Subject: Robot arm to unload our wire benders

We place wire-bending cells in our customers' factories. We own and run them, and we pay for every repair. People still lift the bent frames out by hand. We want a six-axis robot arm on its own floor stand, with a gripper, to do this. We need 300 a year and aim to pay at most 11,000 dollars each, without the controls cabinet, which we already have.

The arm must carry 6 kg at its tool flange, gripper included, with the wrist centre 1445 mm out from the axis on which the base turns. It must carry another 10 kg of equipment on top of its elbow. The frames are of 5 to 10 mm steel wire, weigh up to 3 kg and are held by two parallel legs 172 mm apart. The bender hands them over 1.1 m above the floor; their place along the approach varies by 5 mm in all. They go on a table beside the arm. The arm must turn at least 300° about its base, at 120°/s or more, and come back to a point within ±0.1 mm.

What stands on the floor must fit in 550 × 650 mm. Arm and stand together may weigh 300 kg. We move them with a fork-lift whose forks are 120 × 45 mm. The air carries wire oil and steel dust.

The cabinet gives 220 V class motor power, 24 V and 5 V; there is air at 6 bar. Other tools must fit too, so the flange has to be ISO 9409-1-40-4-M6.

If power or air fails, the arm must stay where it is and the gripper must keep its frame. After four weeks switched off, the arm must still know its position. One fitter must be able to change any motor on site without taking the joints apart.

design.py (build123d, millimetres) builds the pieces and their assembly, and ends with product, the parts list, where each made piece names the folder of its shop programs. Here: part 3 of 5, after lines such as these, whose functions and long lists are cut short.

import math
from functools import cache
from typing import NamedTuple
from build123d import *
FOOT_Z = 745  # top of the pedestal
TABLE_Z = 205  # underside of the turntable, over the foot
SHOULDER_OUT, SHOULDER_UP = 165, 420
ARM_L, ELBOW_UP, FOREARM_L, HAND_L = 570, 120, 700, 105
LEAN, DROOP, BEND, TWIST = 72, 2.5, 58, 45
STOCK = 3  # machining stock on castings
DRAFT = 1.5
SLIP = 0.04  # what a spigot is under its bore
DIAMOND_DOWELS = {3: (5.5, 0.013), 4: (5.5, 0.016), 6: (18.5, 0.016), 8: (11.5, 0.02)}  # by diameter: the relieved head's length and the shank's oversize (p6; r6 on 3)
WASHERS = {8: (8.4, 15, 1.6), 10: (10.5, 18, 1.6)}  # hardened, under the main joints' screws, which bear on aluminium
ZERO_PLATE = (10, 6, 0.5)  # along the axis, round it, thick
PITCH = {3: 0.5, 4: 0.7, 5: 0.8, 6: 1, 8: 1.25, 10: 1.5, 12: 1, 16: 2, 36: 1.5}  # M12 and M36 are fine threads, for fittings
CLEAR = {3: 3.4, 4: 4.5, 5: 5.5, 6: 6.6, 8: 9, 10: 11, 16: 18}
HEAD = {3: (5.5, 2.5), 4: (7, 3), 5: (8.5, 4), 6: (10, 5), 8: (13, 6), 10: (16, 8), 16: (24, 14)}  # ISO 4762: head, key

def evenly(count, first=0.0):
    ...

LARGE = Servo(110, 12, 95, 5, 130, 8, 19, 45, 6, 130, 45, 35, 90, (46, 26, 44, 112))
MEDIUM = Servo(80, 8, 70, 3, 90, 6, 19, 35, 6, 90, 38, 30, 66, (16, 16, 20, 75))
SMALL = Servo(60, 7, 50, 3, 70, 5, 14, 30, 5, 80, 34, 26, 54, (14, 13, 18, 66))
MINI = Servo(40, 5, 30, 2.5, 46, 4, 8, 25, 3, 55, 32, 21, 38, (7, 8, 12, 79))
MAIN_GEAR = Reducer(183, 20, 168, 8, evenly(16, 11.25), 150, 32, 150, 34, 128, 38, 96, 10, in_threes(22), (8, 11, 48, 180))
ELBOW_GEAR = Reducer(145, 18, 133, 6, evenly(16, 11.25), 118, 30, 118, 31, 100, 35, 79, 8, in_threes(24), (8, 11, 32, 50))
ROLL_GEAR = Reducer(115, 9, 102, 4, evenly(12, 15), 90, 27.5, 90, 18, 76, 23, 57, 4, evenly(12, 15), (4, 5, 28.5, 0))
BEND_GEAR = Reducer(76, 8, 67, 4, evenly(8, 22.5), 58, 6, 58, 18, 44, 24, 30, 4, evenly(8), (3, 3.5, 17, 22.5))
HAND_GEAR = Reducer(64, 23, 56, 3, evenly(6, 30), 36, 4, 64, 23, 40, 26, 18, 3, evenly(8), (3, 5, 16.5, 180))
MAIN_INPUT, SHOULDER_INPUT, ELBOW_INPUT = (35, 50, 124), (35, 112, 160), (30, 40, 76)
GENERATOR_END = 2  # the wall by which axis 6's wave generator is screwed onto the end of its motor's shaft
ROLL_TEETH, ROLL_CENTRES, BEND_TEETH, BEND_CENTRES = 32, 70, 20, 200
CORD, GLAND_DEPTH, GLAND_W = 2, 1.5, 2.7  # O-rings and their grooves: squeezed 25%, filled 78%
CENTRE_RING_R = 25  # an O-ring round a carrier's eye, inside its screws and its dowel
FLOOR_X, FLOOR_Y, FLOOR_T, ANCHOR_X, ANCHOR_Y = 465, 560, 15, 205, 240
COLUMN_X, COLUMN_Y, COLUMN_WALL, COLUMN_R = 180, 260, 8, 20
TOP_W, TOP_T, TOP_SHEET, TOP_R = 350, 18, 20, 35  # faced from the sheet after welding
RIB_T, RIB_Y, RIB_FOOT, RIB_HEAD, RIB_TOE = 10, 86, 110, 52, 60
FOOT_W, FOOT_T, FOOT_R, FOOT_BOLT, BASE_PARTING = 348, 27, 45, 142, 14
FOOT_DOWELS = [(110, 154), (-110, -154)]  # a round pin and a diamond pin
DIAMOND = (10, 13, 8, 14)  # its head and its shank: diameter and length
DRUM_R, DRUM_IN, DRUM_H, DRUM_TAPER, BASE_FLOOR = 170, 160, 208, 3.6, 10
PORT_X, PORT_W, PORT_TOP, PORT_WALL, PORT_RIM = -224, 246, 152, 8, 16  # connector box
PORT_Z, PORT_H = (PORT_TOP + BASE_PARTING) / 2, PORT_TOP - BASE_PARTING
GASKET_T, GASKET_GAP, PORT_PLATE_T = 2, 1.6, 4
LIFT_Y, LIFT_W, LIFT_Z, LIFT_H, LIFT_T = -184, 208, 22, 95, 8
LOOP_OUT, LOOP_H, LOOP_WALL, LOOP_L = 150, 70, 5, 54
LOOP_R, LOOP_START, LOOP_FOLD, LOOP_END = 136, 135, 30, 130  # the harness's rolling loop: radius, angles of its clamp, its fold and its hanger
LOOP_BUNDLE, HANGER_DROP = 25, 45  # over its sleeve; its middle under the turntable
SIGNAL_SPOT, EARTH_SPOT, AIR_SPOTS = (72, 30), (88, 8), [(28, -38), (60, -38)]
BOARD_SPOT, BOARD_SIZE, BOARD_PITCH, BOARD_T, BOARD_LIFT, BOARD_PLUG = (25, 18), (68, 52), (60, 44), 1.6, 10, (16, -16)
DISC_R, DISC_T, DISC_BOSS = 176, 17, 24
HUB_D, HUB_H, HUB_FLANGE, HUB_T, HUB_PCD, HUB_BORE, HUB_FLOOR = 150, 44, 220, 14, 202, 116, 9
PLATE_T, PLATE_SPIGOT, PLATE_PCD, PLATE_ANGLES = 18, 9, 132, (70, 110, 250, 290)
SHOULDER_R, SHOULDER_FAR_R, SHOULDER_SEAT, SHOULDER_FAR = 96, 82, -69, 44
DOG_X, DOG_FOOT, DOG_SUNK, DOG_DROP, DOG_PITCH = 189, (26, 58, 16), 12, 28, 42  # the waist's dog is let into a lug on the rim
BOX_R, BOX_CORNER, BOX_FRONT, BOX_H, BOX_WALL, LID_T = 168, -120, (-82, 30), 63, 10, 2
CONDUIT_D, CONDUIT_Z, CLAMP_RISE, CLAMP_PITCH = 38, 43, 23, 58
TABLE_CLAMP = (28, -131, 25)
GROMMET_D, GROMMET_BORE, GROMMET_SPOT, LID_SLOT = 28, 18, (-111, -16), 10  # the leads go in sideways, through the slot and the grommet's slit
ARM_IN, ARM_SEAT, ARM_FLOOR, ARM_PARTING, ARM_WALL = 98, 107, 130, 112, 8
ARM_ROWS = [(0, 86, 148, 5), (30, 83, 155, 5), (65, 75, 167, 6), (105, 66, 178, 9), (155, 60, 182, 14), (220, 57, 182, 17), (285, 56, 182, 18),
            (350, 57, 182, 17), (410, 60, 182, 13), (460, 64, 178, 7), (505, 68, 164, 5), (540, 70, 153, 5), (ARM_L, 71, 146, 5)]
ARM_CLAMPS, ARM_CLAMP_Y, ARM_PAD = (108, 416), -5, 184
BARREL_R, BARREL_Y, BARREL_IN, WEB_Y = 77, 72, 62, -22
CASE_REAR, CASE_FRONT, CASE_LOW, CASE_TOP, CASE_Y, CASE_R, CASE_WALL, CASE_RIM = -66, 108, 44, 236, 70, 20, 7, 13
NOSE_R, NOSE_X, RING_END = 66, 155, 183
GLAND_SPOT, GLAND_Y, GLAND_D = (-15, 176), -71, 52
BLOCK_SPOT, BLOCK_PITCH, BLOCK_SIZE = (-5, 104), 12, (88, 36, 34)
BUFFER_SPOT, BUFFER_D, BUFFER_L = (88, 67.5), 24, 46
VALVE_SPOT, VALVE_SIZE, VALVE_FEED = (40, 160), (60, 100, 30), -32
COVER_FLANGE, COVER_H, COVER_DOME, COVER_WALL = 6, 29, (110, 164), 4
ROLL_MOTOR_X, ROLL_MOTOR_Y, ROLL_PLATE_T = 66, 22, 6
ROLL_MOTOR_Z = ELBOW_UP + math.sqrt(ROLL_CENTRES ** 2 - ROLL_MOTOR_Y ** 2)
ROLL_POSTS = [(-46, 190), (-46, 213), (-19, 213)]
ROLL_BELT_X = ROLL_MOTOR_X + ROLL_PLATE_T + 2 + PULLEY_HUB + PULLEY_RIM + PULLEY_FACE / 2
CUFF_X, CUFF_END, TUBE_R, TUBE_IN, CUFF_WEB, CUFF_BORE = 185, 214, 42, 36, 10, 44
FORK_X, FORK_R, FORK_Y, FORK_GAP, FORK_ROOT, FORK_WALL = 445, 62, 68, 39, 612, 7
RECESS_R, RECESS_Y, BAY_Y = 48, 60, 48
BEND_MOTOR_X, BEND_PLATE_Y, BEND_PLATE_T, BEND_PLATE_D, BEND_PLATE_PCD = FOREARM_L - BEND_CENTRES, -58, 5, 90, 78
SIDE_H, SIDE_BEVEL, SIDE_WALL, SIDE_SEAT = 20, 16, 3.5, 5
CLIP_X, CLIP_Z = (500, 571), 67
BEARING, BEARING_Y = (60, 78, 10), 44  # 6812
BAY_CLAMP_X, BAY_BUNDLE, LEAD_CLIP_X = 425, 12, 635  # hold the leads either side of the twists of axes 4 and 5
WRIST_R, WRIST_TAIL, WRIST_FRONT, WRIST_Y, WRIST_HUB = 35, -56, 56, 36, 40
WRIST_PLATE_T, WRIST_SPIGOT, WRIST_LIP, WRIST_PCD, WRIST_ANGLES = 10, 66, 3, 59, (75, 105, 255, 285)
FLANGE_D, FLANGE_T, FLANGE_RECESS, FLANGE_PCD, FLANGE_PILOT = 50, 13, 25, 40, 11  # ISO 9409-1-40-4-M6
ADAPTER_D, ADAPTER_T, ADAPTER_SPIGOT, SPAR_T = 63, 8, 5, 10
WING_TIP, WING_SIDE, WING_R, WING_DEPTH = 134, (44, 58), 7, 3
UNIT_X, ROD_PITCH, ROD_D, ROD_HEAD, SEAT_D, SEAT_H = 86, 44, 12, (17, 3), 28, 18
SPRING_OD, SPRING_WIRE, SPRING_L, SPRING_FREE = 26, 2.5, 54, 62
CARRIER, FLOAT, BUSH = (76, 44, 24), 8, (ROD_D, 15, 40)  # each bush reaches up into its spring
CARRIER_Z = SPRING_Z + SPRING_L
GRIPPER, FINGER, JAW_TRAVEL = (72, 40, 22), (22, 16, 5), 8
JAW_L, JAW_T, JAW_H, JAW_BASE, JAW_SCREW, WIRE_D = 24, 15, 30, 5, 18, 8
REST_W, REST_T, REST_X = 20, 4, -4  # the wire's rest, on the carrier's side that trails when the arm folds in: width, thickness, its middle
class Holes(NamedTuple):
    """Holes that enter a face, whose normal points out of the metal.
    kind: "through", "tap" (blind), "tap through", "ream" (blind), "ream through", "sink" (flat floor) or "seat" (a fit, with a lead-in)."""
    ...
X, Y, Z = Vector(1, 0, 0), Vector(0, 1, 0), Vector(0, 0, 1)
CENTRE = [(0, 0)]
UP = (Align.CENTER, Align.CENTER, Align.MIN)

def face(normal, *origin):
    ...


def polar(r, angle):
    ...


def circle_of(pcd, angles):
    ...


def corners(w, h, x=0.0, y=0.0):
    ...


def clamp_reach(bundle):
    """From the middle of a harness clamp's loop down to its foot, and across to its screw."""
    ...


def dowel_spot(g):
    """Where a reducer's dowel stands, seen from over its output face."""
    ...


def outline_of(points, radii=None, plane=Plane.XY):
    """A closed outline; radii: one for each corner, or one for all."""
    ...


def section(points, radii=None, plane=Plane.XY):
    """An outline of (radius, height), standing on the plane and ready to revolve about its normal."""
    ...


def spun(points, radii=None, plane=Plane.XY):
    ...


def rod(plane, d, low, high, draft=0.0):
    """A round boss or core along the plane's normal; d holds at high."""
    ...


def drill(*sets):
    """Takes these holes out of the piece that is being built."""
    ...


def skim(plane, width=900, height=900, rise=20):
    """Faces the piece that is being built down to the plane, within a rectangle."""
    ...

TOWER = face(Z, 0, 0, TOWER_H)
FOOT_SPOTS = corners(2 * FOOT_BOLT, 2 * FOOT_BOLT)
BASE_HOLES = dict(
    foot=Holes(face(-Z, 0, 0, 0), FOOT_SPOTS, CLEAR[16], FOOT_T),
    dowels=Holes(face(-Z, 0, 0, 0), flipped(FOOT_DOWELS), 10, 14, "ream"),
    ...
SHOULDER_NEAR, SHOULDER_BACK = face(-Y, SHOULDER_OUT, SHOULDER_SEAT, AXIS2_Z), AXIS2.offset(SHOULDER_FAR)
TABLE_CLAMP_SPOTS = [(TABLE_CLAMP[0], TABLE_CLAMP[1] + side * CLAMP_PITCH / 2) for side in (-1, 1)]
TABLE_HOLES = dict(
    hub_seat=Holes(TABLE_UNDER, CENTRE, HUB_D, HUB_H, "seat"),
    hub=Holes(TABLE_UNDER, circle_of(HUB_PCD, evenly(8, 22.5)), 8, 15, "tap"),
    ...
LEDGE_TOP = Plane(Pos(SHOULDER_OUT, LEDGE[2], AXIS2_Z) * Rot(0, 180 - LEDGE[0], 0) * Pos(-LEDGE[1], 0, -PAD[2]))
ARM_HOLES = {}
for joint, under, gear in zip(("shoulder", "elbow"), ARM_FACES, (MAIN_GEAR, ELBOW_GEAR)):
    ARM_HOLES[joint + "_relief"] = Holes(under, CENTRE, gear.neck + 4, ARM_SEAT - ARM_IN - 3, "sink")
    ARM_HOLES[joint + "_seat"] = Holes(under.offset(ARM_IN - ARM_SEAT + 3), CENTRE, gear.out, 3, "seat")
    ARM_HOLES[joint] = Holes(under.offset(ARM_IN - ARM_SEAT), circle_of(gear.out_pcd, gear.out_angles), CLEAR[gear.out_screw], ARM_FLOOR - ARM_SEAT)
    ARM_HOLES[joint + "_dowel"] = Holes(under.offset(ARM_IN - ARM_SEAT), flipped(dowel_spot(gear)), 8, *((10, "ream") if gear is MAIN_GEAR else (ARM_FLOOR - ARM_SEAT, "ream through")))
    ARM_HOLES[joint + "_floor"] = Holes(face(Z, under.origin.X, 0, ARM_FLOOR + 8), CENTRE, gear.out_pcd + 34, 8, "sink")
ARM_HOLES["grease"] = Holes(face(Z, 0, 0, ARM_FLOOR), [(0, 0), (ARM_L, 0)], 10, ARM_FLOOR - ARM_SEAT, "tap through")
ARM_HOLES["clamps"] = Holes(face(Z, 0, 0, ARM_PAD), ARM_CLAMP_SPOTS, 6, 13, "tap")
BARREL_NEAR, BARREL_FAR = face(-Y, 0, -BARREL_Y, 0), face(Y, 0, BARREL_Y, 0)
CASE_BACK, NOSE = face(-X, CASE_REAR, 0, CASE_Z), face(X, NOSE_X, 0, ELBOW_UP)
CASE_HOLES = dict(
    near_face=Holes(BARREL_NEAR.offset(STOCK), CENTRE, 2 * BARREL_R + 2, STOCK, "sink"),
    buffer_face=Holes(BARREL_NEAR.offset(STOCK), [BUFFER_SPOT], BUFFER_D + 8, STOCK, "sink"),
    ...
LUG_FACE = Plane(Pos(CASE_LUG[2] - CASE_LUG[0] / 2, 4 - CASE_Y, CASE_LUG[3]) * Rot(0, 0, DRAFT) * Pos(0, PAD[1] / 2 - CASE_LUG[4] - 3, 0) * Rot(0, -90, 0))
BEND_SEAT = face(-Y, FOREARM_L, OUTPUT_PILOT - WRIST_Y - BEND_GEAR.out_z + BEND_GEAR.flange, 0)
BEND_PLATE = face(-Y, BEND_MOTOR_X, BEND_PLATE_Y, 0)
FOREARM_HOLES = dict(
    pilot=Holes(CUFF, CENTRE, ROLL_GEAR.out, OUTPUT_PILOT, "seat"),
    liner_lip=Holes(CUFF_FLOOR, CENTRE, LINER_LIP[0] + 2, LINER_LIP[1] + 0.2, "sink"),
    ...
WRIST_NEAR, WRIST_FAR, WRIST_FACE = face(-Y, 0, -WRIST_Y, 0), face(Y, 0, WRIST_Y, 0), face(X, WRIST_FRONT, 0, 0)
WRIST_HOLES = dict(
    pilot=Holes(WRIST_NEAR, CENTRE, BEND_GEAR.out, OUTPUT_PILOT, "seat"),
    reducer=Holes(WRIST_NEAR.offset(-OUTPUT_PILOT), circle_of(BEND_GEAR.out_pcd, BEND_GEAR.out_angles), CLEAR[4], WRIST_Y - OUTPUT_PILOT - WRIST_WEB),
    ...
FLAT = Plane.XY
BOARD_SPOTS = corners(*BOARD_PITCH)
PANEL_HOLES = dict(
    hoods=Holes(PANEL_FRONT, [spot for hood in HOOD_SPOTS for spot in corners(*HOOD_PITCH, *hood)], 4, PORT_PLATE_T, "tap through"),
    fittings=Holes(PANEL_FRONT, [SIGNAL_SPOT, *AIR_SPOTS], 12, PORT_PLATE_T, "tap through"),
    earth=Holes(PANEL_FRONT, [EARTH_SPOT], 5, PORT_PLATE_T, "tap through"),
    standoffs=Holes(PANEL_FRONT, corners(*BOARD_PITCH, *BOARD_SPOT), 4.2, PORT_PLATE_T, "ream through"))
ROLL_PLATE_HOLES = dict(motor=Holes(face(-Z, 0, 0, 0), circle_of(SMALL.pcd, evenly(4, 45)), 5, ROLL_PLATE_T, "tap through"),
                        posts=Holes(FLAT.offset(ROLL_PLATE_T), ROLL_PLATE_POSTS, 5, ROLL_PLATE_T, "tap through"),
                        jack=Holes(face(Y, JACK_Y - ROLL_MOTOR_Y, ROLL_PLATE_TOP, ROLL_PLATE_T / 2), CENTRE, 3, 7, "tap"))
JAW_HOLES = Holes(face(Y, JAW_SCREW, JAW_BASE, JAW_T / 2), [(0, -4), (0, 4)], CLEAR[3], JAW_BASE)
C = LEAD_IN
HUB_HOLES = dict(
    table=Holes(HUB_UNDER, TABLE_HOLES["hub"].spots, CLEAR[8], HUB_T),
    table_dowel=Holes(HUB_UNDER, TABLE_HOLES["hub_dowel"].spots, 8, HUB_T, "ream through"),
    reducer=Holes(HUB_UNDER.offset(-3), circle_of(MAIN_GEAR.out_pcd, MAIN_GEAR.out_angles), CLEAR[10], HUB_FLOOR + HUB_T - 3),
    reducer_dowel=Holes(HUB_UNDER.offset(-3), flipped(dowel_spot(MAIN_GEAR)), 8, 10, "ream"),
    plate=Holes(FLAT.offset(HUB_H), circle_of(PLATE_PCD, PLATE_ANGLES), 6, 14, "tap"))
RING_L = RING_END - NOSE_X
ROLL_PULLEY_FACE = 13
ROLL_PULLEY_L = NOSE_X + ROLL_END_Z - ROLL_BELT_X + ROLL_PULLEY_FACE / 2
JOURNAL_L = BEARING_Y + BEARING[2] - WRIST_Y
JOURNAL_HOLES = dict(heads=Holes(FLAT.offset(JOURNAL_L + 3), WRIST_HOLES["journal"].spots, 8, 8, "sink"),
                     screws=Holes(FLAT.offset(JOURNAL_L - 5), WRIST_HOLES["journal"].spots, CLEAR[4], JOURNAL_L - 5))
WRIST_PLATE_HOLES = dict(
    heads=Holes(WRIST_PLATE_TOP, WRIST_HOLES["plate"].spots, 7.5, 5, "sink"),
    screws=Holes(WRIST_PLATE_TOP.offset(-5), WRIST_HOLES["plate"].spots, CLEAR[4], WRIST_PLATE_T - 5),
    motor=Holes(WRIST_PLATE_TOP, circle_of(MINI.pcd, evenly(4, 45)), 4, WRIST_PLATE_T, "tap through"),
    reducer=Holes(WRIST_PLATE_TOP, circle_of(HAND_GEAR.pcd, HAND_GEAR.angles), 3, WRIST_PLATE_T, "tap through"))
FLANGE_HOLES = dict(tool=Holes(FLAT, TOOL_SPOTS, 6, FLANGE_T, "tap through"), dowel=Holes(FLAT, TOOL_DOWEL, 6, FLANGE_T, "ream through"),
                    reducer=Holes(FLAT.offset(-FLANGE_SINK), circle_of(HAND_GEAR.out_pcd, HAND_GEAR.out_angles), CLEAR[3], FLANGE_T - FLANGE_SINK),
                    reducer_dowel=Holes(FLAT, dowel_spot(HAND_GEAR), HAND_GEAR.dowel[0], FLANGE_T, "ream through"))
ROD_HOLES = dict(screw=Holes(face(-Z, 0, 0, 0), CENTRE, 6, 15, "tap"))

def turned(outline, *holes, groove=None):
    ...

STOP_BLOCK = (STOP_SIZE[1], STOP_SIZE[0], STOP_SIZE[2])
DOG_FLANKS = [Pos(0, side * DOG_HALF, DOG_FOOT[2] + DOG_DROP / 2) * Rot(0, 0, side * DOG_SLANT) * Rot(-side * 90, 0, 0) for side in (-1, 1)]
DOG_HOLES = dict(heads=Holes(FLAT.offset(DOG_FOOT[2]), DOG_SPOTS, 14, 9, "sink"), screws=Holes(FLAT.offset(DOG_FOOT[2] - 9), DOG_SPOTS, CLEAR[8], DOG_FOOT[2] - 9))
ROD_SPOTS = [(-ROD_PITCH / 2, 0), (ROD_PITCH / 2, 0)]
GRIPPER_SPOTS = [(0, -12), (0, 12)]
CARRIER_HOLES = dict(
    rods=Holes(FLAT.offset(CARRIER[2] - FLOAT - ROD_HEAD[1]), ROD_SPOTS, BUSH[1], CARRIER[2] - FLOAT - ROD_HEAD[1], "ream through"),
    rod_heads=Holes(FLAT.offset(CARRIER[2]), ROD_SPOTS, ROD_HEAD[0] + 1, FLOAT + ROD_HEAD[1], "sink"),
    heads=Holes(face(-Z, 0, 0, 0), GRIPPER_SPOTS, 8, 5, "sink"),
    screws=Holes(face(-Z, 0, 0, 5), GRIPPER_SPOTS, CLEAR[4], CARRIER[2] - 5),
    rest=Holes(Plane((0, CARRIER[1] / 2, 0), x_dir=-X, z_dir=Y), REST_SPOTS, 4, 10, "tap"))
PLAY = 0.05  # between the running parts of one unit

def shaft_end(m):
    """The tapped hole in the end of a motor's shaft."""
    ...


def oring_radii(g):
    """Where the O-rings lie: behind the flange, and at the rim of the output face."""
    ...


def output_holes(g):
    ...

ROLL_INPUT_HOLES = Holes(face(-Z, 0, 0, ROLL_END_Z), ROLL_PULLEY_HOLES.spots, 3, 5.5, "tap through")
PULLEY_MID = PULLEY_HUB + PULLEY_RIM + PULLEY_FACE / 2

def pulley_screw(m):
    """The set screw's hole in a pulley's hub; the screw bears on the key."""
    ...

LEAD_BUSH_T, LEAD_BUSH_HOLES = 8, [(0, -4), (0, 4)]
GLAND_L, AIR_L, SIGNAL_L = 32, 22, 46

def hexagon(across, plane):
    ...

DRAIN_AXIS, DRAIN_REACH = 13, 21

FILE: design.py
def make_drain_elbow():
    """Screws in along z; its tube leaves along x."""
    branch = face(X, 0, 0, DRAIN_AXIS)
    with BuildPart() as elbow:
        add(spun([(0, -5), (3, -5, C), (3, 0), (4.5, 0), (4.5, 4), (6.4, 4), (6.4, DRAIN_AXIS + 7, 1), (0, DRAIN_AXIS + 7)]))
        extrude(hexagon(10, FLAT), 4)
        add(spun([(0, 0), (5.5, 0), (5.5, DRAIN_REACH - 2.5), (5, DRAIN_REACH - 2.5), (5, DRAIN_REACH), (0, DRAIN_REACH)], plane=branch))
        add([rod(FLAT, 3, -5, DRAIN_AXIS + 2), rod(branch, 2.8, 0, 4), rod(branch, 6.1, 4, DRAIN_REACH)], mode=Mode.SUBTRACT)
    return elbow.part


def make_conduit_gland():
    with BuildPart() as gland:
        add(spun([(0, -9), (18, -9), (18, 0), (GLAND_D / 2, 0), (GLAND_D / 2, 9, 1), (GLAND_D / 2 - 2, 9), (GLAND_D / 2 - 2, GLAND_L, 3), (0, GLAND_L)]))
        add([rod(FLAT, 31, -9, GLAND_L), rod(FLAT, CONDUIT_D + 2, 9, GLAND_L)], mode=Mode.SUBTRACT)
    return gland.part


def make_conduit_clamp():
    """Stands on z = 0; the conduit runs along x."""
    with BuildPart() as clamp:
        extrude(outline_of(corners(22, CLAMP_PITCH + 14), 5), 14)
        add(spun([(0, -19), (24, -19), (25, -11), (32, -11), (32, 11), (25, 11), (24, 19), (0, 19)], [0, 0, 0, 4, 4, 0, 0, 0], face(X, 0, 0, CLAMP_RISE)))
        skim(face(-Z, 0, 0, 0))
        add(rod(face(X, 0, 0, CLAMP_RISE), CONDUIT_D + 2, -20, 20), mode=Mode.SUBTRACT)
        spots = [(0, -CLAMP_PITCH / 2), (0, CLAMP_PITCH / 2)]
        drill(Holes(FLAT.offset(60), spots, 11, 46, "sink"), Holes(FLAT.offset(14), spots, CLEAR[6], 14))
    return clamp.part


def make_hose_clip():
    """Stands on z = 0 on its screw; hoses and leads run along x through its two eyes."""
    with BuildPart() as clip:
        with BuildSketch(Plane.YZ):
            with Locations((0, 6)):
                RectangleRounded(40, 12, 3)
            with Locations((-11, 6), (11, 6)):
                SlotOverall(13, 8, mode=Mode.SUBTRACT)
        extrude(amount=5, both=True)
        drill(Holes(FLAT.offset(12), CENTRE, CLEAR[4], 12))
    return clip.part


LOOP_CLAMP_HOLE = Holes(face(Z, 0, clamp_reach(LOOP_BUNDLE)[1], 3), CENTRE, CLEAR[6], 3)
BAY_CLAMP_HOLE = Holes(face(Z, 0, clamp_reach(BAY_BUNDLE)[1], 6), CENTRE, 4, 6, "tap through")


def make_harness_clamp(bundle, hole):
    """A rubber-lined loop on one screw. It stands on z = 0; the bundle runs along x."""
    rise, reach = clamp_reach(bundle)
    with BuildPart() as clamp:
        with BuildSketch(Plane.YZ):
            with Locations((0, rise)):
                Circle(rise)
            Rectangle(reach + 6, hole.depth, align=(Align.MIN, Align.MIN))
            with Locations((0, rise)):
                Circle(bundle / 2, mode=Mode.SUBTRACT)
        extrude(amount=7, both=True)
        drill(hole)
    return clamp.part


def make_loop_hanger():
    """A two-part, rubber-lined ring on a stud that screws in at z = 0; the bundle runs along x."""
    ring = face(X, 0, 0, HANGER_DROP)
    with BuildPart() as hanger:
        add([rod(FLAT, 8, -9, 0), rod(ring, LOOP_BUNDLE + 8, -10, 10)])
        extrude(hexagon(13, FLAT), HANGER_DROP)
        with Locations((0, 0, HANGER_DROP)):  # the ears that its two screws draw together
            Box(12, LOOP_BUNDLE + 18, 6)
        add(rod(ring, LOOP_BUNDLE, -10, 10), mode=Mode.SUBTRACT)
    return hanger.part


CABLE_TIE_BUNDLE = 12  # the gripper's two hoses and two leads, which run along y
CABLE_TIE_W = 3.6  # strap width
CABLE_TIE_T = 1.2  # strap thickness
CABLE_TIE_HEAD_L = 6.4  # head length, along the strap
CABLE_TIE_HEAD_W = 6.2  # width over all, across the head or its screw eye
CABLE_TIE_HEAD_H = 4.6  # head height, outward from the bundle
CABLE_TIE_HOLE = 0  # screw hole in the eye, 0 without one
CABLE_TIE_EYE_T = 0  # thickness of the eye, 0 without one


def make_cable_tie_tie():
    r = CABLE_TIE_BUNDLE / 2
    with BuildPart() as tie:
        with Locations((-r - CABLE_TIE_T / 2, 0, -r - CABLE_TIE_HEAD_H / 2)):
            Box(CABLE_TIE_HEAD_L, CABLE_TIE_HEAD_W, CABLE_TIE_HEAD_H)
            fillet(tie.edges().filter_by(Axis.Z), CABLE_TIE_HEAD_L / 5)
            fillet(tie.faces().sort_by(Axis.Z)[0].edges(), CABLE_TIE_T / 3)
            Box(CABLE_TIE_T * 2, CABLE_TIE_W + 0.6, CABLE_TIE_HEAD_H, mode=Mode.SUBTRACT)  # the slot for the tail
            Box(CABLE_TIE_T, CABLE_TIE_W, CABLE_TIE_HEAD_H)  # the tail, cut flush
        with BuildSketch(Plane.XZ):  # the strap leaves the head sideways and comes back down into it
            Circle(r + CABLE_TIE_T)
            with Locations((-(r + CABLE_TIE_T) / 2, -(r + CABLE_TIE_T) / 2)):
                Rectangle(r + CABLE_TIE_T, r + CABLE_TIE_T)
            Circle(r, mode=Mode.SUBTRACT)
            with Locations((-r / 2, -r / 2)):
                Rectangle(r, r, mode=Mode.SUBTRACT)
        extrude(amount=CABLE_TIE_W / 2, both=True)
        if CABLE_TIE_HOLE:  # the screw eye below the head, its back flush with the head's side, so that the tail runs along the wall
            with BuildSketch(Plane((-r - CABLE_TIE_T / 2 - CABLE_TIE_HEAD_L / 2, 0, -r - CABLE_TIE_HEAD_H - CABLE_TIE_HOLE), (0, 1, 0), (1, 0, 0))):
                Circle(CABLE_TIE_HOLE)
                with Locations((0, CABLE_TIE_HOLE / 2 + 0.5)):
                    Rectangle(1.4 * CABLE_TIE_HOLE, CABLE_TIE_HOLE + 1)
                Circle(CABLE_TIE_HOLE / 2, mode=Mode.SUBTRACT)
            extrude(amount=CABLE_TIE_EYE_T)
    return tie.part


BLOCK_HOLES = Holes(face(-Z, 0, 0, 0), CASE_HOLES["block"].spots, 4, 11, "tap through")
BLOCK_CLIP_HOLE = Holes(face(Z, 24, 0, BLOCK_SIZE[2]), CENTRE, 4, 10, "tap through")


def make_terminal_block():
    w, h, deep = BLOCK_SIZE
    with BuildPart() as terminals:
        Box(w, h, deep, align=UP)
        with Locations((0, 0, deep)), GridLocations(8, 1, 10, 1):  # gaps between the plugs
            Box(0.8, h, 6, mode=Mode.SUBTRACT)
        drill(BLOCK_HOLES, BLOCK_CLIP_HOLE)
    return terminals.part


VALVE_PORTS = [(x, -VALVE_SIZE[1] / 2, z) for x, z in ((14, 8), (14, 21), (-8, 8), (-8, 21))]  # two hoses, two switch leads


def make_valve_terminal():
    w, h, deep = VALVE_SIZE
    with BuildPart() as valve:
        extrude(outline_of(corners(w, h), 3), 12)
        with Locations((-7, 0, 12), (7, 0, 12)):
            Box(13, h - 8, deep - 12, align=UP)
        with Locations((0, -h / 2 + 8, 0)):
            Box(w - 8, 16, deep - 1, align=UP)
        add([rod(face(-Y, *port), 10, 0, 8) for port in VALVE_PORTS])
        drill(Holes(FLAT.offset(12), CASE_HOLES["valve"].spots, CLEAR[4], 12))
    return valve.part


def make_zero_mark():
    """A thin plate that lies on the nose's round; z is axis 4."""
    with BuildPart() as mark:
        revolve(section([(NOSE_R, 0), (NOSE_R + 1, 0), (NOSE_R + 1, 14), (NOSE_R, 14)]), Axis.Z, 20)
    return mark.part


def make_zero_plate():
    """Its index line runs along x."""
    with BuildPart() as plate:
        Box(*ZERO_PLATE, align=UP)
        with Locations((0, 0, ZERO_PLATE[2])):
            Box(ZERO_PLATE[0], 0.4, 0.3, mode=Mode.SUBTRACT)
    return plate.part


GRIPPER_HOLES = Holes(face(-Z, 0, 0, 0), GRIPPER_SPOTS, 4, 8, "tap through")
GRIPPER_PORT = Holes(face(-X, -GRIPPER[0] / 2, 0, 6), CENTRE, 5, 6, "tap through")

FINGER_HOLES = Holes(FLAT.offset(FINGER[2]), [(JAW_SCREW, y) for _, y in JAW_HOLES.spots], 3, 6.5, "tap through")
JAW_OPEN = JAW_TRAVEL + 2


def make_gripper_body():
    with BuildPart() as body:
        extrude(outline_of(corners(*GRIPPER[:2]), 2), GRIPPER[2])
        with Locations((0, 0, GRIPPER[2] - 2)):
            Box(2 * (JAW_OPEN + FINGER[0]), 14 + 2 * PLAY, 4, mode=Mode.SUBTRACT)
        with Locations((0, 0, GRIPPER[2] - 2)):
            Box(2 * (JAW_OPEN - JAW_TRAVEL), 16, 4)
        drill(GRIPPER_HOLES, GRIPPER_PORT)
    return body.part


def make_gripper_finger():
    with BuildPart() as finger:
        with Locations((FINGER[0] / 2, 0, PLAY)):
            Box(FINGER[0], FINGER[1], FINGER[2] - PLAY, align=UP)
        with Locations((FINGER[0] / 2, 0, PLAY - 4)):
            Box(FINGER[0], 14, 4, align=UP)
        drill(FINGER_HOLES)
    return finger.part


# ================================================================ Bought: fasteners

@cache
def make_screw(d, length):
    """ISO 4762."""
    head, key = HEAD[d]
    with BuildPart() as screw:
        revolve(section([(0, -length), (d / 2, -length, min(0.12 * d, 0.6)), (d / 2, 0), (head / 2, 0), (head / 2, d, d / 10), (0, d)]), Axis.Z)
        extrude(hexagon(key, FLAT.offset(d)), -0.55 * d, mode=Mode.SUBTRACT)
    return screw.part


@cache
def make_set_screw(d, length):
    """ISO 4026."""
    with BuildPart() as screw:
        revolve(section([(0, -length), (d / 2, -length, min(0.12 * d, 0.6)), (d / 2, 0), (0, 0)]), Axis.Z)
        extrude(hexagon(d / 2, FLAT), -0.39 * length, mode=Mode.SUBTRACT)
    return screw.part


@cache
def make_dowel(d, length):
    """ISO 2338."""
    return turned([(0, 0), (d / 2, 0, d / 10), (d / 2, length, d / 10), (0, length)])


HARDENED_DOWEL_PIN_D = 10  # diameter, m6
HARDENED_DOWEL_PIN_L = 30  # length over all
HARDENED_DOWEL_PIN_C = 2  # length of the lead chamfer, 15 degrees


def make_hardened_dowel_pin_pin():
    with BuildPart() as pin:
        with Locations((0, 0, HARDENED_DOWEL_PIN_C)):
            Cylinder(HARDENED_DOWEL_PIN_D / 2, HARDENED_DOWEL_PIN_L - HARDENED_DOWEL_PIN_C, align=(Align.CENTER, Align.CENTER, Align.MIN))
        fillet(pin.edges().sort_by(Axis.Z)[-1], 0.08 * HARDENED_DOWEL_PIN_D)  # the end that is struck
        Cone(HARDENED_DOWEL_PIN_D / 2 - HARDENED_DOWEL_PIN_C * math.tan(math.radians(15)), HARDENED_DOWEL_PIN_D / 2, HARDENED_DOWEL_PIN_C, align=(Align.CENTER, Align.CENTER, Align.MIN))  # the lead
    return pin.part


def relieve(d, low, high):
    """Cuts the pin that is being built back to two lands, on the y axis."""
    for side in (1, -1):
        relief = [(side * 0.15 * d, d / 2), (side * 0.4 * d, 0), (side * 0.15 * d, -d / 2), (side * d, -d / 2), (side * d, d / 2)]
        extrude(outline_of(relief, plane=FLAT.offset(high)), low - high, mode=Mode.SUBTRACT)


def make_diamond_pin():
    """Its shank is pressed in up to the shoulder at z = 0; its head is relieved to two lands, on the y axis."""
    d, high, shank, deep = DIAMOND
    with BuildPart() as pin:
        revolve(section([(0, -deep), (shank / 2 + 0.01, -deep, C), (shank / 2 + 0.01, 0), (d / 2, 0), (d / 2, high, 1), (0, high)]), Axis.Z)
        relieve(d, 2, high)
    return pin.part


def make_diamond_dowel(d, length):
    """Beside a pilot, which centres the joint, it sets only the angle: its head, from z = 0, has two lands, and its shank is pressed in"""
    head, oversize = DIAMOND_DOWELS[d]
    land, shank = (d - SLIP) / 2, (d + oversize) / 2
    with BuildPart() as pin:
        revolve(section([(0, 0), (land, 0, d / 20), (land, head), (shank, head), (shank, length, d / 10), (0, length)]), Axis.Z)
        relieve(d, 0, head)
    return pin.part


LOCK_T = 1.2  # each earth point has ring terminals on bare metal and a lock washer
LUG_HOLE = 5.3  # hole in the palm
LUG_B = 8.5  # palm width
LUG_T = 1.7  # palm thickness
LUG_L = 20  # length overall
LUG_TUBE = 4.8  # tube diameter
LUG_INNER = 3.1  # tube bore
LUG_BARREL = 7  # tube length for the crimp


def make_earth_lug():
    end = LUG_L - LUG_B / 2
    with BuildPart() as lug:
        with BuildSketch():
            Circle(LUG_B / 2)
            with Locations((LUG_B / 4, 0)):
                Rectangle(LUG_B / 2 + 0.2, LUG_B)
            Circle(LUG_HOLE / 2, mode=Mode.SUBTRACT)
        extrude(amount=LUG_T)
        with BuildSketch(Plane.YZ.offset(LUG_B / 2)):  # the flat palm opens into the tube
            with Locations((0, LUG_T / 2)):
                RectangleRounded(LUG_B, LUG_T, 0.2 * LUG_T)
        with BuildSketch(Plane.YZ.offset(end - LUG_BARREL)):
            with Locations((0, LUG_TUBE / 2)):
                RectangleRounded(LUG_TUBE, LUG_TUBE, LUG_TUBE / 2 - 0.02)  # as good as round
        loft()
        with BuildSketch(Plane.YZ.offset(end - LUG_BARREL)):
            with Locations((0, LUG_TUBE / 2)):
                Circle(LUG_TUBE / 2)
        extrude(amount=LUG_BARREL)
        with BuildSketch(Plane.YZ.offset(end)):
            with Locations((0, LUG_TUBE / 2)):
                Circle(LUG_INNER / 2)
        extrude(amount=-LUG_BARREL, mode=Mode.SUBTRACT)
        with Locations((end - LUG_BARREL + 1.3, 0, LUG_TUBE)):
            Cylinder(0.8, LUG_TUBE, mode=Mode.SUBTRACT)  # to see that the wire is home
    return lug.part


def make_nut(d, across, height):
    with BuildPart() as nut:
        extrude(hexagon(across, FLAT), height)
        add(rod(FLAT, d, 0, height), mode=Mode.SUBTRACT)
    return nut.part


def make_anchor():
    with BuildPart() as anchor:
        add([rod(FLAT, 16, 0, FLOOR_T + 26), rod(FLAT, 30, FLOOR_T, FLOOR_T + 3)])
        extrude(hexagon(24, FLAT.offset(FLOOR_T + 3)), 14)
    return anchor.part


# ================================================================ Where everything stands

def spot_on(frame, plane):
    return frame * plane.location


def on_round(frame, angle, z, r, r_at=0.0, lean=0.0):
    """On a round face about the frame's z, which has that radius at r_at and draws in upward by lean; z points out of it."""
    return frame * Rot(0, 0, angle) * Pos(r - (z - r_at) * math.tan(math.radians(lean)), 0, z) * Rot(0, 90 - lean, 0)


def slope(run, rise):
    return math.degrees(math.atan2(run, rise))


BASE = Pos(0, 0, FOOT_Z)
TABLE = BASE * Pos(0, 0, TABLE_Z)
ARM = BASE * Plane((SHOULDER_OUT, 0, SHOULDER_UP), x_dir=(-polar(1, LEAN)[1], 0, polar(1, LEAN)[0]), z_dir=-Y).location
ELBOW = Pos((ARM * Pos(ARM_L, 0, 0)).position) * Rot(0, DROOP, 0)
FORE = ELBOW * Pos(0, 0, ELBOW_UP)
WRIST = FORE * Pos(FOREARM_L, 0, 0) * Rot(0, BEND, 0)
HAND = WRIST * Pos(HAND_L, 0, 0) * Rot(0, 90, 0) * Rot(0, 0, TWIST)

TOP = Pos(0, 0, FOOT_Z - TOP_T)
RIBS = [Rot(0, 0, turn) * Pos(COLUMN_X / 2, y + RIB_T / 2, FLOOR_T) * Rot(90, 0, 0) for turn in (0, 180) for y in (-RIB_Y, RIB_Y)]
LIFTS = [spot_on(BASE * Rot(0, 0, turn), BASE_HOLES["lift"].face) for turn in (0, 180)]
LOOPS = [lift * Pos(x, LOOP_H / 2, LIFT_T + LOOP_OUT / 2) * Rot(0, 90, 0) for lift in LIFTS for x in (-LIFT_W / 2, LIFT_W / 2 - LOOP_L)]
PANEL = BASE * Plane((PORT_X - GASKET_GAP, 0, PORT_Z), x_dir=-Y, z_dir=-X).location
OUTSIDE = PANEL * Pos(0, 0, PORT_PLATE_T)
BOARD = OUTSIDE * Pos(*BOARD_SPOT, -BOARD_LIFT) * Rot(0, 180, 0)
EARTH = PANEL * Pos(*EARTH_SPOT) * Rot(0, 180, 0) * Rot(0, 0, -90)
BOND = spot_on(BASE, BASE_HOLES["bond"].face) * Rot(0, 0, 180)
EARTH_LUGS = [EARTH, EARTH * Pos(0, 0, LUG_T) * Rot(0, 0, 180), BOND]
DIAMOND_PIN = BASE * Pos(*FOOT_DOWELS[1]) * Rot(0, 0, slope(*FOOT_DOWELS[0][::-1]))
STOP, DOG = spot_on(BASE, BASE_HOLES["stop"].face), spot_on(TABLE, TABLE_HOLES["dog"].face) * Pos(DOG_X, 0, 0)
LID = TABLE * Pos(0, 0, BOX_H)
GROMMET = LID * Pos(*GROMMET_SPOT)
PADS = [*(DOG * flank for flank in DOG_FLANKS), spot_on(TABLE, LEDGE_TOP), spot_on(ELBOW, LUG_FACE)]

PLATES = [TABLE * Pos(0, 0, HUB_H), spot_on(TABLE, SHOULDER_BACK)]
MAIN_MOTORS = [plate * Pos(0, 0, PLATE_T) * Rot(0, 180, 0) for plate in PLATES]
MAIN_CASES = [spot_on(BASE, TOWER), spot_on(TABLE, SHOULDER_NEAR)]
MAIN_OUTPUTS = [MAIN_CASES[0], ARM * Pos(0, 0, -SHOULDER_SEAT)]
ELBOW_CASE, ELBOW_OUTPUT = spot_on(ELBOW, BARREL_NEAR), ARM * Pos(ARM_L, 0, BARREL_Y)
ELBOW_MOTOR = ELBOW * Plane((0, WEB_Y, 0), x_dir=Z, z_dir=-Y).location

ROLL_CASE = spot_on(ELBOW, NOSE)
ROLL_PLATE = spot_on(ELBOW, face(X, ROLL_MOTOR_X, ROLL_MOTOR_Y, ROLL_MOTOR_Z))
ROLL_MOTOR = ROLL_PLATE * Rot(0, 0, -90)
ROLL_BELT = ELBOW * Plane((ROLL_BELT_X, 0, ELBOW_UP), x_dir=(0, ROLL_MOTOR_Y, ROLL_MOTOR_Z - ELBOW_UP), z_dir=X).location
ROLL_PULLEY = ROLL_BELT * Pos(0, 0, -ROLL_PULLEY_FACE / 2)
ROLL_PINION = ROLL_BELT * Pos(ROLL_CENTRES, 0, -PULLEY_MID)
ROLL_ROTOR = ROLL_BELT * Pos(ROLL_CENTRES, 0, ROLL_MOTOR_X - ROLL_BELT_X)
ROLL_INPUT = ROLL_BELT * Pos(0, 0, NOSE_X - ROLL_BELT_X)
REAR = spot_on(ELBOW, CASE_BACK)
BLOCK = ELBOW * Plane((BLOCK_SPOT[0], CASE_WALL - CASE_Y, BLOCK_SPOT[1]), x_dir=X, z_dir=Y).location
VALVE = spot_on(ELBOW, CASE_HOLES["valve"].face)
GLAND = spot_on(ELBOW, CASE_HOLES["gland"].face) * Pos(*GLAND_SPOT)

BEND_CASE = FORE * face(Y, FOREARM_L, BEND_SEAT.origin.Y - BEND_GEAR.flange, 0).location
BEND_OUTPUT = WRIST * face(Y, 0, BEND_SEAT.origin.Y - BEND_GEAR.flange, 0).location
BEND_MOUNT = spot_on(FORE, BEND_PLATE)
BEND_MOTOR = BEND_MOUNT * Rot(0, 0, 180)
BEND_PULLEYS = [BEND_MOUNT * Pos(x, 0, BEND_PLATE_T) for x in (0, BEND_CENTRES)]
BEND_BELT = BEND_PULLEYS[0] * Pos(0, 0, PULLEY_MID)
JOURNAL = spot_on(WRIST, WRIST_FAR)
WRIST_BEARING = JOURNAL * Pos(0, 0, BEARING_Y - WRIST_Y)
LEAD_BUSH = JOURNAL * Pos(0, 0, JOURNAL_L - LEAD_BUSH_T)
HAND_MOTOR = spot_on(WRIST, WRIST_FACE)
HAND_CASE = HAND_MOTOR * Pos(0, 0, WRIST_PLATE_T)
HAND_OUTPUT = HAND * Pos(0, 0, -FLANGE_T - HAND_GEAR.out_z)

SPAR = HAND * Pos(0, 0, ADAPTER_T)
UNITS = [HAND * Rot(0, 0, turn) * Pos(UNIT_X, 0, CARRIER_Z) for turn in (0, 180)]
RODS = [unit * Pos(*spot, -SPRING_L - SEAT_H) for unit in UNITS for spot in ROD_SPOTS]
GRIPPERS = [unit * Pos(0, 0, CARRIER[2]) for unit in UNITS]
FINGERS = [gripper * Rot(0, 0, turn) * Pos(JAW_OPEN, 0, GRIPPER[2]) for gripper in GRIPPERS for turn in (0, 180)]

CLAMPS = [TABLE * Pos(*TABLE_CLAMP), *(ARM * Pos(x, ARM_CLAMP_Y, ARM_PAD) for x in ARM_CLAMPS)]
CLIPS = [*(FORE * Pos(x, 0, CLIP_Z) for x in CLIP_X), spot_on(FORE, FOREARM_HOLES["lead_clip"].face), spot_on(BLOCK, BLOCK_CLIP_HOLE.face)]
LOOP_CLAMP = BASE * Pos(*polar(LOOP_R, LOOP_START), BASE_FLOOR) * Rot(0, 0, LOOP_START + 90)
LOOP_HANGER = TABLE * Pos(*polar(LOOP_R, LOOP_END)) * Rot(0, 0, LOOP_END + 90) * Rot(180, 0, 0)
BAY_CLAMP = spot_on(FORE, face(Y, BAY_CLAMP_X, -BAY_Y, 0))
DRAIN, BARREL = spot_on(BASE, BASE_HOLES["drain"].face) * Rot(0, 0, 90), spot_on(ELBOW, BARREL_FAR)
POST_HEADS = [spot_on(ELBOW, CASE_HOLES["post_screws"].face) * Pos(*spot) for spot in ROLL_POSTS]
CARRIERS = [(MAIN_OUTPUTS[0], MAIN_GEAR), (MAIN_OUTPUTS[1], MAIN_GEAR), (ELBOW_OUTPUT, ELBOW_GEAR)]
TIES = [("elbow", ELBOW * Plane((253, 78, 257), z_dir=(1, -0.1, -0.12), x_dir=(0.12, 0, 1)).location), ("forearm", FORE * Plane((387, 37, 97), z_dir=(1, -0.3, -0.3), x_dir=(0.3, 0, 1)).location)]
# Stuck on at calibration, the plates of a pair line up with the waist ahead, the arm upright, the forearm square to it and the wrist straight
ZERO_PLATES = [
    ("Base-1", "base", on_round(BASE, 90, TABLE_Z - 8, DRUM_R, BASE_PARTING, slope(DRUM_TAPER, DRUM_H + STOCK - BASE_PARTING))),
    ("Turntable-1", "turntable", on_round(TABLE, 90, 5.5, DISC_R, -STOCK, slope(0.6, DISC_T + STOCK))),
    ("Main reducer case-2", "turntable", on_round(MAIN_CASES[1], -35, MAIN_GEAR.flange - 6, MAIN_GEAR.od / 2)),
    ("Lower arm-1", "lower arm", on_round(ARM, -35 - 90, ARM_PARTING - 5.5, ARM_ROWS[0][1], ARM_PARTING, -DRAFT)),
    ("Elbow reducer case-1", "elbow", on_round(ELBOW_CASE, 5, ELBOW_GEAR.flange - 6, ELBOW_GEAR.od / 2)),
    ("Lower arm-1", "lower arm", on_round(ARM * Pos(ARM_L, 0, 0), 5 - 90, ARM_PARTING - 5.5, ARM_ROWS[-1][1], ARM_PARTING, -DRAFT)),
    ("Forearm-1", "forearm", on_round(spot_on(FORE, face(Y, FOREARM_L, 0, 0)), 0, FORK_GAP + 6, FORK_R + 2.4, 0, 2)),
    *(("Hand reducer case-1", "wrist", on_round(HAND_CASE, 0, z, HAND_GEAR.od / 2)) for z in (6, HAND_GEAR.flange - 6))]  # the second faces the flange's dot
SERVOS = {"Large": (LARGE, MAIN_MOTORS), "Medium": (MEDIUM, [ELBOW_MOTOR]), "Small": (SMALL, [ROLL_MOTOR]), "Mini": (MINI, [BEND_MOTOR, HAND_MOTOR])}


class Fastening(NamedTuple):
    """Screws of one size, the body that they belong to, and their places: z points out of the work."""
    d: int
    length: int
    body: str
    places: list
    painted: bool = False

    @property
    def name(self):
        return f"{'Painted screw' if self.painted else 'Screw'} M{self.d}x{self.length}"


def screws(length, body, frame, holes, grip, painted=False):
    """Screws in these tapped holes, through what is grip thick."""
    return Fastening(holes.d, length, body, [spot_on(frame, holes.face) * Pos(*spot, grip) for spot in holes.spots], painted)


def dowel_in(output, g):
    """Where a reducer's dowel stands: on the floor of its hole, with its x axis along the radius."""
    return output * Pos(*dowel_spot(g)[0], g.out_z - g.dowel[1]) * Rot(0, 0, g.dowel[3])


def motor_screws(length, body, frame, m):
    return Fastening(m.screw, length, body, [frame * Pos(*spot, -m.flange) * Rot(180, 0, 0) for spot in circle_of(m.pcd, evenly(4, 45))])


# Screws are class 12.9. All that turn, move with the arm or hold a reducer go in with thread locker, which also seals the input gears' screws.
# Over their hardened washers, the main joints' M10 are tightened to 30 kN and their M8 to 18 kN: 190 and 160 MPa on aluminium (the links are cast A356-T6),
# and by friction 1.4 and 2.3 times the peak torque. Covers and the wrist's flanges are closed with liquid gasket.
FASTENINGS = {
    "foot": Fastening(16, 45, "base", [BASE * Pos(*spot, FOOT_T + 1) for spot in FOOT_SPOTS]),
    "waist case": screws(35, "base", BASE, BASE_HOLES["reducer"], MAIN_GEAR.flange),
    "waist stop": screws(30, "base", BASE, BASE_HOLES["stop"], STOP_BLOCK[2] - 9),
    "lifting plate": screws(20, "base", BASE, BASE_HOLES["lift"], LIFT_T),
    "far lifting plate": screws(20, "base", BASE, BASE_HOLES["far_lift"], LIFT_T),
    "connector plate": screws(12, "base", BASE, BASE_HOLES["plate"], GASKET_GAP + PORT_PLATE_T),
    "connectors": screws(8, "base", PANEL, PANEL_HOLES["hoods"], 4),
    "loop clamp": Fastening(6, 12, "base", [spot_on(LOOP_CLAMP, LOOP_CLAMP_HOLE.face)]),
    "earth": screws(16, "base", PANEL, PANEL_HOLES["earth"], 0),
    "bond": screws(12, "base", BASE, BASE_HOLES["bond"], LUG_T + LOCK_T),
    "board": Fastening(3, 6, "base", [BOARD * Pos(*spot, BOARD_T) for spot in BOARD_SPOTS]),
    "hub": screws(25, "turntable", TABLE, TABLE_HOLES["hub"], HUB_T),
    "stop dog": screws(20, "turntable", TABLE, TABLE_HOLES["dog"], DOG_HOLES["screws"].depth),
    "waist output": screws(40, "turntable", MAIN_OUTPUTS[0], output_holes(MAIN_GEAR), HUB_HOLES["reducer"].depth + WASHERS[10][2]),
    "waist plate": screws(30, "turntable", TABLE, HUB_HOLES["plate"], PLATE_T),
    "waist motor": motor_screws(25, "turntable", MAIN_MOTORS[0], LARGE),
    "waist gear": Fastening(6, 90, "waist rotor", [MAIN_MOTORS[0] * Pos(0, 0, MAIN_INPUT[2])]),
    "shoulder case": screws(35, "turntable", TABLE, TABLE_HOLES["reducer"], MAIN_GEAR.flange),
    "shoulder plate": screws(30, "turntable", TABLE, TABLE_HOLES["plate"], PLATE_T),
    "shoulder motor": motor_screws(25, "turntable", MAIN_MOTORS[1], LARGE),
    "shoulder gear": Fastening(6, 130, "shoulder rotor", [MAIN_MOTORS[1] * Pos(0, 0, SHOULDER_INPUT[2])]),
    "lid": screws(10, "turntable", TABLE, TABLE_HOLES["lid"], LID_T),
    "table clamp": Fastening(6, 25, "turntable", [TABLE * Pos(*spot, TABLE_CLAMP[2] + 14) for spot in TABLE_CLAMP_SPOTS]),
    "shoulder output": screws(40, "lower arm", MAIN_OUTPUTS[1], output_holes(MAIN_GEAR), ARM_FLOOR - ARM_SEAT + WASHERS[10][2], True),
    "elbow output": screws(40, "lower arm", ELBOW_OUTPUT, output_holes(ELBOW_GEAR), ARM_FLOOR - ARM_SEAT + WASHERS[8][2], True),
    "arm clamps": screws(25, "lower arm", ARM, ARM_HOLES["clamps"], 14),
    "elbow case": screws(30, "elbow", ELBOW, CASE_HOLES["reducer"], ELBOW_GEAR.flange, True),
    "elbow motor": motor_screws(18, "elbow", ELBOW_MOTOR, MEDIUM),
    "elbow gear": Fastening(6, 55, "elbow rotor", [ELBOW_MOTOR * Pos(0, 0, ELBOW_INPUT[2])]),
    "barrel cover": screws(10, "elbow", ELBOW, CASE_HOLES["barrel_cover"], LID_T),
    "buffer": screws(50, "elbow", ELBOW, CASE_HOLES["buffer"], BUFFER_L - 10),
    "block clip": screws(20, "elbow", BLOCK, BLOCK_CLIP_HOLE, 12),
    "terminal block": screws(16, "elbow", BLOCK, BLOCK_HOLES, CASE_WALL, True),
    "valve": screws(18, "elbow", ELBOW, CASE_HOLES["valve"], 12),
    "roll case": screws(30, "elbow", ELBOW, CASE_HOLES["roll"], RING_L - 9),
    "roll pulley": screws(45, "roll input", ROLL_INPUT, ROLL_INPUT_HOLES, ROLL_PULLEY_L),
    "roll motor": motor_screws(12, "elbow", ROLL_MOTOR, SMALL),
    "roll plate": screws(40, "elbow", ROLL_PLATE, ROLL_PLATE_HOLES["posts"], CASE_HOLES["post_screws"].depth + 1),
    "jack": Fastening(3, 20, "elbow", [spot_on(ELBOW, CASE_HOLES["jack"].face)]),
    "rear cover": screws(12, "elbow", ELBOW, CASE_HOLES["cover"], COVER_FLANGE - 1),
    "roll output": screws(16, "forearm", ROLL_CASE, output_holes(ROLL_GEAR), CUFF_WEB),
    "bend case": screws(16, "forearm", FORE, FOREARM_HOLES["reducer"], BEND_GEAR.flange),
    "bend motor": motor_screws(10, "forearm", BEND_MOTOR, MINI),
    "bend plate": screws(12, "forearm", FORE, FOREARM_HOLES["plate"], BEND_PLATE_T),
    "near cover": screws(12, "forearm", FORE, FOREARM_HOLES["near_cover"], SIDE_SEAT),
    "far cover": screws(12, "forearm", FORE, FOREARM_HOLES["far_cover"], SIDE_SEAT),
    "clips": screws(18, "forearm", FORE, FOREARM_HOLES["clips"], 12),
    "lead clip": screws(18, "forearm", FORE, FOREARM_HOLES["lead_clip"], 12),
    "bay clamp": Fastening(4, 18, "forearm", [spot_on(FORE, FOREARM_HOLES["clamp"].face)]),
    "bend output": screws(14, "wrist", BEND_OUTPUT, output_holes(BEND_GEAR), WRIST_HOLES["reducer"].depth),
    "journal": screws(20, "wrist", WRIST, WRIST_HOLES["journal"], JOURNAL_HOLES["screws"].depth),
    "hand motor": motor_screws(12, "wrist", HAND_MOTOR, MINI),
    "generator": screws(8, "hand rotor", HAND_MOTOR, shaft_end(MINI), GENERATOR_END),
    "wrist plate": screws(12, "wrist", WRIST, WRIST_HOLES["plate"], WRIST_PLATE_HOLES["screws"].depth),
    "tail lid": screws(10, "wrist", WRIST, WRIST_HOLES["tail"], LID_T),
    "hand case": screws(25, "wrist", HAND_MOTOR, WRIST_PLATE_HOLES["reducer"], HAND_GEAR.flange - 4),
    "flange": screws(10, "hand", HAND_OUTPUT, output_holes(HAND_GEAR), FLANGE_HOLES["reducer"].depth),
    "gripper": screws(30, "hand", HAND, FLANGE_HOLES["tool"], ADAPTER_T + SPAR_T),
    "rods": Fastening(6, 20, "hand", [place for r in RODS for place in screws(0, "", r, ROD_HOLES["screw"], SPAR_T - WING_DEPTH).places]),
    **{f"gripper {k}": screws(25, f"carrier {k}", place, GRIPPER_HOLES, CARRIER_HOLES["screws"].depth) for k, place in enumerate(GRIPPERS, 1)},
    **{f"rest {k}": screws(12, f"carrier {k}", unit, CARRIER_HOLES["rest"], REST_T) for k, unit in enumerate(UNITS, 1)},
    **{f"jaw {k}": screws(10, f"jaw {k}", place, FINGER_HOLES, JAW_BASE) for k, place in enumerate(FINGERS, 1)},
}


def all_screws(d, length, painted=False):
    return [place * make_screw(d, length) for f in FASTENINGS.values() if (f.d, f.length, f.painted) == (d, length, painted) for place in f.places]


def screw_names(key):
    """The copies of one fastening: each kind of screw is numbered through in the order of the table."""
    kind = FASTENINGS[key].name
    owners = [name for name, f in FASTENINGS.items() if f.name == kind for _ in f.places]
    return [f"{kind}-{k}" for k, name in enumerate(owners, 1) if name == key]


def under_heads(*keys):
    """The places of the washers of these fastenings."""
    return [place * Pos(0, 0, -WASHERS[FASTENINGS[key].d][2]) for key in keys for place in FASTENINGS[key].places]


def copies(places, piece):
    return [place * piece for place in places]


# ================================================================ The bill of materials

ORANGE, BLACK, GREY = "#e8561e paint", "#1a1a1c paint", "#2c2d31 paint"
STEEL, IRON, CAST_ALU, ALU = "mild steel S235", "ductile iron", "aluminium A356", "aluminium 6061-T6"
MADE = {
    "Floor plate": (STEEL, "#77787a paint"), "Column": (STEEL, GREY), "Rib": (STEEL, GREY), "Top plate": (STEEL, GREY),
    "Base": (IRON, BLACK), "Lifting plate": (STEEL, BLACK), "Fork loop": (STEEL, BLACK), "Waist stop": ("steel C45", "blackened steel"),
    "Connector plate": (STEEL, BLACK), "Connector gasket": ("rubber NBR", "black rubber"), "Battery board": ("FR4", "green"),
    "Turntable": (IRON, ORANGE), "Waist hub": (ALU, "aluminium"), "Stop dog": ("steel C45", "blackened steel"),
    "Cable lid": (STEEL, BLACK), "Motor plate": (ALU, ORANGE), "Lower arm": (CAST_ALU, ORANGE),
    "Elbow housing": (CAST_ALU, ORANGE), "Rear cover": (CAST_ALU, ORANGE), "Barrel cover": (STEEL, BLACK),
    "Roll ring": (ALU, ORANGE), "Roll pulley": (ALU, "aluminium"), "Roll motor plate": (STEEL, "zinc steel"), "Roll liner": ("acetal (POM)", "white plastic"),
    "Forearm": (CAST_ALU, ORANGE), "Side cover": (CAST_ALU, BLACK), "Bend motor plate": (STEEL, "zinc steel"),
    "Wrist body": (CAST_ALU, ORANGE), "Tail lid": (STEEL, ORANGE), "Wrist journal": ("steel C45", "blackened steel"), "Wrist plate": (ALU, ORANGE), "Tool flange": ("steel C45", "blackened steel"),
    "Gripper adapter": (ALU, "aluminium"), "Gripper plate": (ALU, "aluminium"), "Guide rod": ("stainless steel 303", "stainless steel"), "Spring seat": (ALU, "aluminium"),
    "Float spring": ("spring steel", ORANGE), "Gripper carrier": (ALU, "aluminium"), "Jaw": ("steel C45", "blackened steel"), "Wire rest": ("steel C45", "blackened steel"),
}


def bought(name, material, finish, grams, *holes):
    """A bought piece, with the threads of its tapped holes."""
    threads = [{"male": False, "d": h.d, "pitch": PITCH[h.d], "from": list(h.face.from_local_coords((*spot, 0))), "to": list(h.face.from_local_coords((*spot, -h.depth)))} for h in holes for spot in h.spots]
    return {"bought": name, "material": material, "finish": finish, "grams": grams, **({"threads": threads} if threads else {})}


def stub(d, length):
    """The thread with which a fitting screws in."""
    return {"threads": [{"male": True, "d": d, "pitch": PITCH[d], "from": [0, 0, 0], "to": [0, 0, -length]}]}

def servo_pieces(size, rating, grams):
    m = SERVOS[size][0]
    name = f"AC servo motor, {m.frame} frame, {rating}, 220 V, with shaft oil seal, thermal switch, 24 V spring brake and 17-bit absolute encoder"
    return {f"{size} servo stator": bought(name, "steel", BLACK, round(0.57 * grams)), f"{size} servo rotor": bought(name, "steel", "bright steel", round(0.2 * grams), shaft_end(m)),
            f"{size} servo brake": bought(name, "steel", BLACK, round(0.17 * grams)), f"{size} servo encoder": bought(name, "aluminium", "black plastic", round(0.04 * grams)),
            f"{size} servo plug": bought(name, "PA6", "black plastic", round(0.004 * grams, 1))}


MAIN_NAME = "cycloidal reducer, size 60, 121 to 1, 600 N m, with main bearings and input gear"
ELBOW_NAME = "cycloidal reducer, size 20, 121 to 1, 167 N m, with main bearings and input gear"
ROLL_NAME = "strain wave reducer, hollow unit 25 with crossed roller bearing, 50 to 1, 39 N m"
BEND_NAME = "strain wave reducer, flat unit 20 with input shaft and crossed roller bearing, 80 to 1, 24 N m"
HAND_NAME = "strain wave reducer, flat unit 17 with crossed roller bearing, 50 to 1, 11 N m"
BEARING_NAME = "thin section ball bearing 6812-2RS, 60 x 78 x 10"
GRIPPER_NAME = "flat parallel gripper, pneumatic twin cylinder of bore 16, stroke 16, closed by its spring with 70 N a jaw, opened by 6 bar, with jaw switch"
HOOD_NAME = "heavy-duty rectangular connector 10B, keyed, 42 poles, 250 V 10 A, housing and hood"
SIGNAL_NAME = "circular connector M12, 8 pins, 30 V 2 A, socket and plug"
PIECES = {
    **{name: {"folder": name.lower().replace(" ", "_"), "material": material, "finish": finish} for name, (material, finish) in MADE.items()},
    **servo_pieces("Large", "1.5 kW, 4.8 N m", 7500), **servo_pieces("Medium", "750 W, 2.4 N m", 3400),
    **servo_pieces("Small", "400 W, 1.27 N m", 1700), **servo_pieces("Mini", "100 W, 0.32 N m", 700),
    "Main reducer case": bought(MAIN_NAME, "alloy steel", "blackened steel", 3600),
    "Main reducer carrier": bought(MAIN_NAME, "alloy steel", "bright steel", 5300, output_holes(MAIN_GEAR)),
    "Main input gear": bought(MAIN_NAME, "alloy steel", "bright steel", 430),
    "Shoulder input gear": bought(MAIN_NAME, "alloy steel", "bright steel", 820),
    "Elbow reducer case": bought(ELBOW_NAME, "alloy steel", ORANGE, 1900),
    "Elbow reducer carrier": bought(ELBOW_NAME, "alloy steel", "bright steel", 2800, output_holes(ELBOW_GEAR)),
    "Elbow input gear": bought(ELBOW_NAME, "alloy steel", "bright steel", 210),
    "Roll reducer case": bought(ROLL_NAME, "alloy steel", "grey steel", 1430),
    "Roll reducer output": bought(ROLL_NAME, "bearing steel", "bright steel", 420, output_holes(ROLL_GEAR)),
    "Roll wave generator": bought(ROLL_NAME, "alloy steel", "bright steel", 200, ROLL_INPUT_HOLES),
    "Bend reducer case": bought(BEND_NAME, "alloy steel", "grey steel", 400),
    "Bend reducer output": bought(BEND_NAME, "bearing steel", "bright steel", 170, output_holes(BEND_GEAR)),
    "Bend wave generator": bought(BEND_NAME, "alloy steel", "bright steel", 80),
    "Hand reducer case": bought(HAND_NAME, "alloy steel", ORANGE, 310),
    "Hand reducer output": bought(HAND_NAME, "bearing steel", "bright steel", 120, output_holes(HAND_GEAR)),
    "Hand wave generator": bought(HAND_NAME, "alloy steel", "bright steel", 50),
    "Main input seal": bought("rotary shaft seal 35 x 52 x 7, type A, nbr", "rubber", "black rubber", 18),
    "Elbow input seal": bought("rotary shaft seal 30 x 47 x 7, type A, nbr", "rubber", "black rubber", 16),
    **{f"{joint} {part} O-ring": {"bought": f"ORING {2 * r - CORD:g}x{CORD}"} for joint, g in (("Main", MAIN_GEAR), ("Elbow", ELBOW_GEAR)) for part, r in zip(("case", "carrier"), oring_radii(g))},
    "Carrier centre O-ring": {"bought": f"ORING {2 * CENTRE_RING_R - CORD}x{CORD}"}, "Motor plate O-ring": {"bought": f"ORING {HUB_BORE - 2 * CORD}x{CORD}"},
    "Wrist bearing inner ring": bought(BEARING_NAME, "bearing steel", "bright steel", 40),
    "Wrist bearing outer ring": bought(BEARING_NAME, "bearing steel", "bright steel", 65),
    "Roll motor pulley": bought("timing pulley HTD 5M, 32 teeth, 9 mm belt, bore 14, keyway", "aluminium", "aluminium", 70, pulley_screw(SMALL)),
    "Bend pulley": bought("timing pulley HTD 5M, 20 teeth, 9 mm belt, bore 8, keyway", "aluminium", "aluminium", 30, pulley_screw(MINI)),
    "Bend input pulley": bought("timing pulley HTD 5M, 20 teeth, 9 mm belt, bore 8, keyway, without flanges", "aluminium", "aluminium", 25, pulley_screw(MINI)),
    "Roll belt": bought("timing belt round-tooth 5 mm, 9 wide, endless, 300 long, 60 teeth", "rubber", "black rubber", 11),
    "Bend belt": bought("timing belt round-tooth 5 mm, 9 wide, endless, 500 long, 100 teeth", "rubber", "black rubber", 18),
    "Elbow buffer": bought("stop pin 24 x 46, steel core and foot in a polyurethane jacket", "steel", "black rubber", 95),
    "Stop pad": bought("polyurethane buffer pad 24 x 24 x 10, 95 Shore A", "rubber", "#e8661e rubber", 7),
    "Round stop pad": bought("polyurethane buffer pad 24 round x 10, 95 Shore A", "rubber", "#e8661e rubber", 5),
    "Lead bush": bought("slit cable bush for a 28 hole, gripping two 4 mm leads", "rubber", "black rubber", 6),
    "Access plug": bought("blanking plug for a 68 hole", "rubber", "black rubber", 24),
    "Grommet": bought("slit rubber grommet for a 28 hole, bore 18, 2 mm sheet", "rubber", "black rubber", 4),
    "Connector housing": bought(HOOD_NAME, "aluminium", "#a9abad paint", 190),
    "Connector hood": bought(HOOD_NAME, "aluminium", "#a9abad paint", 280),
    "Signal socket": bought(SIGNAL_NAME, "brass", "nickel", 18) | stub(12, 12),
    "Signal plug": bought(SIGNAL_NAME, "brass", "nickel", 40),
    "Air bulkhead": bought("push-in bulkhead union M12 x 1, 6 mm tube, 10 bar", "brass", "nickel", 30) | stub(12, 14),
    "Grease bulkhead": bought("push-in bulkhead union M12 x 1, 6 mm tube, 10 bar, shut until a tube is pushed in", "brass", "nickel", 30) | stub(12, 14),
    "Drain elbow": bought("push-in elbow M6, 6 mm tube, swivelling, 10 bar", "brass", "nickel", 14) | stub(6, 5),
    "Air fitting": bought("push-in fitting M5, 6 mm tube, 10 bar", "brass", "nickel", 6) | stub(5, 4),
    "Conduit gland": bought("conduit gland M36 x 1.5 for 38 corrugated conduit", "PA6", "black plastic", 35) | stub(36, 9),
    "Conduit clamp": bought("conduit holder for 38 corrugated conduit", "PA6", "black plastic", 60),
    "Hose clip": bought("twin hose clip, for an M4 screw", "PA6", "black plastic", 4),
    "Terminal block": bought("harness terminal block with keyed plugs, 250 V 10 A", "PA6", "grey plastic", 120, BLOCK_HOLES, BLOCK_CLIP_HOLE),
    "Valve terminal": bought("valve terminal, two 3/2 solenoid valves 24 V 1 W, two sensor inputs", "aluminium", "#3a3c40 paint", 280),
    "Loop clamp": bought("rubber-lined harness clamp for a 25 bundle, M6", "steel", "zinc steel", 18),
    "Loop hanger": bought("two-part rubber-lined pipe clamp for a 25 bundle, on an M8 stand-off", "steel", "zinc steel", 85) | stub(8, 9),
    "Cable tie": bought("cable tie 3.6 x 140, nylon, 180 N", "pa66", "natural white nylon", 0.71) | {"flexible": True},
    "Bay clamp": bought("rubber-lined harness clamp for a 12 bundle, with captive M4 nut", "steel", "zinc steel", 8, BAY_CLAMP_HOLE),
    "Barrel grommet": bought("slit grommet for a 40 x 17 cut-out and a 5 mm lead", "rubber", "black rubber", 5),
    "Washer M10": bought("small hardened washer M10, ISO 7092, 10.5 x 18 x 1.6, 300 HV", "steel", ORANGE, 2),
    "Washer M8": bought("small hardened washer M8, ISO 7092, 8.4 x 15 x 1.6, 300 HV", "steel", ORANGE, 1.5),
    "Guide bush": bought("self-lubricating bronze bush 12 x 15 x 40", "bronze", "bronze", 22),
    "Zero mark": bought("self-adhesive vernier zero plate", "aluminium", BLACK, 1),
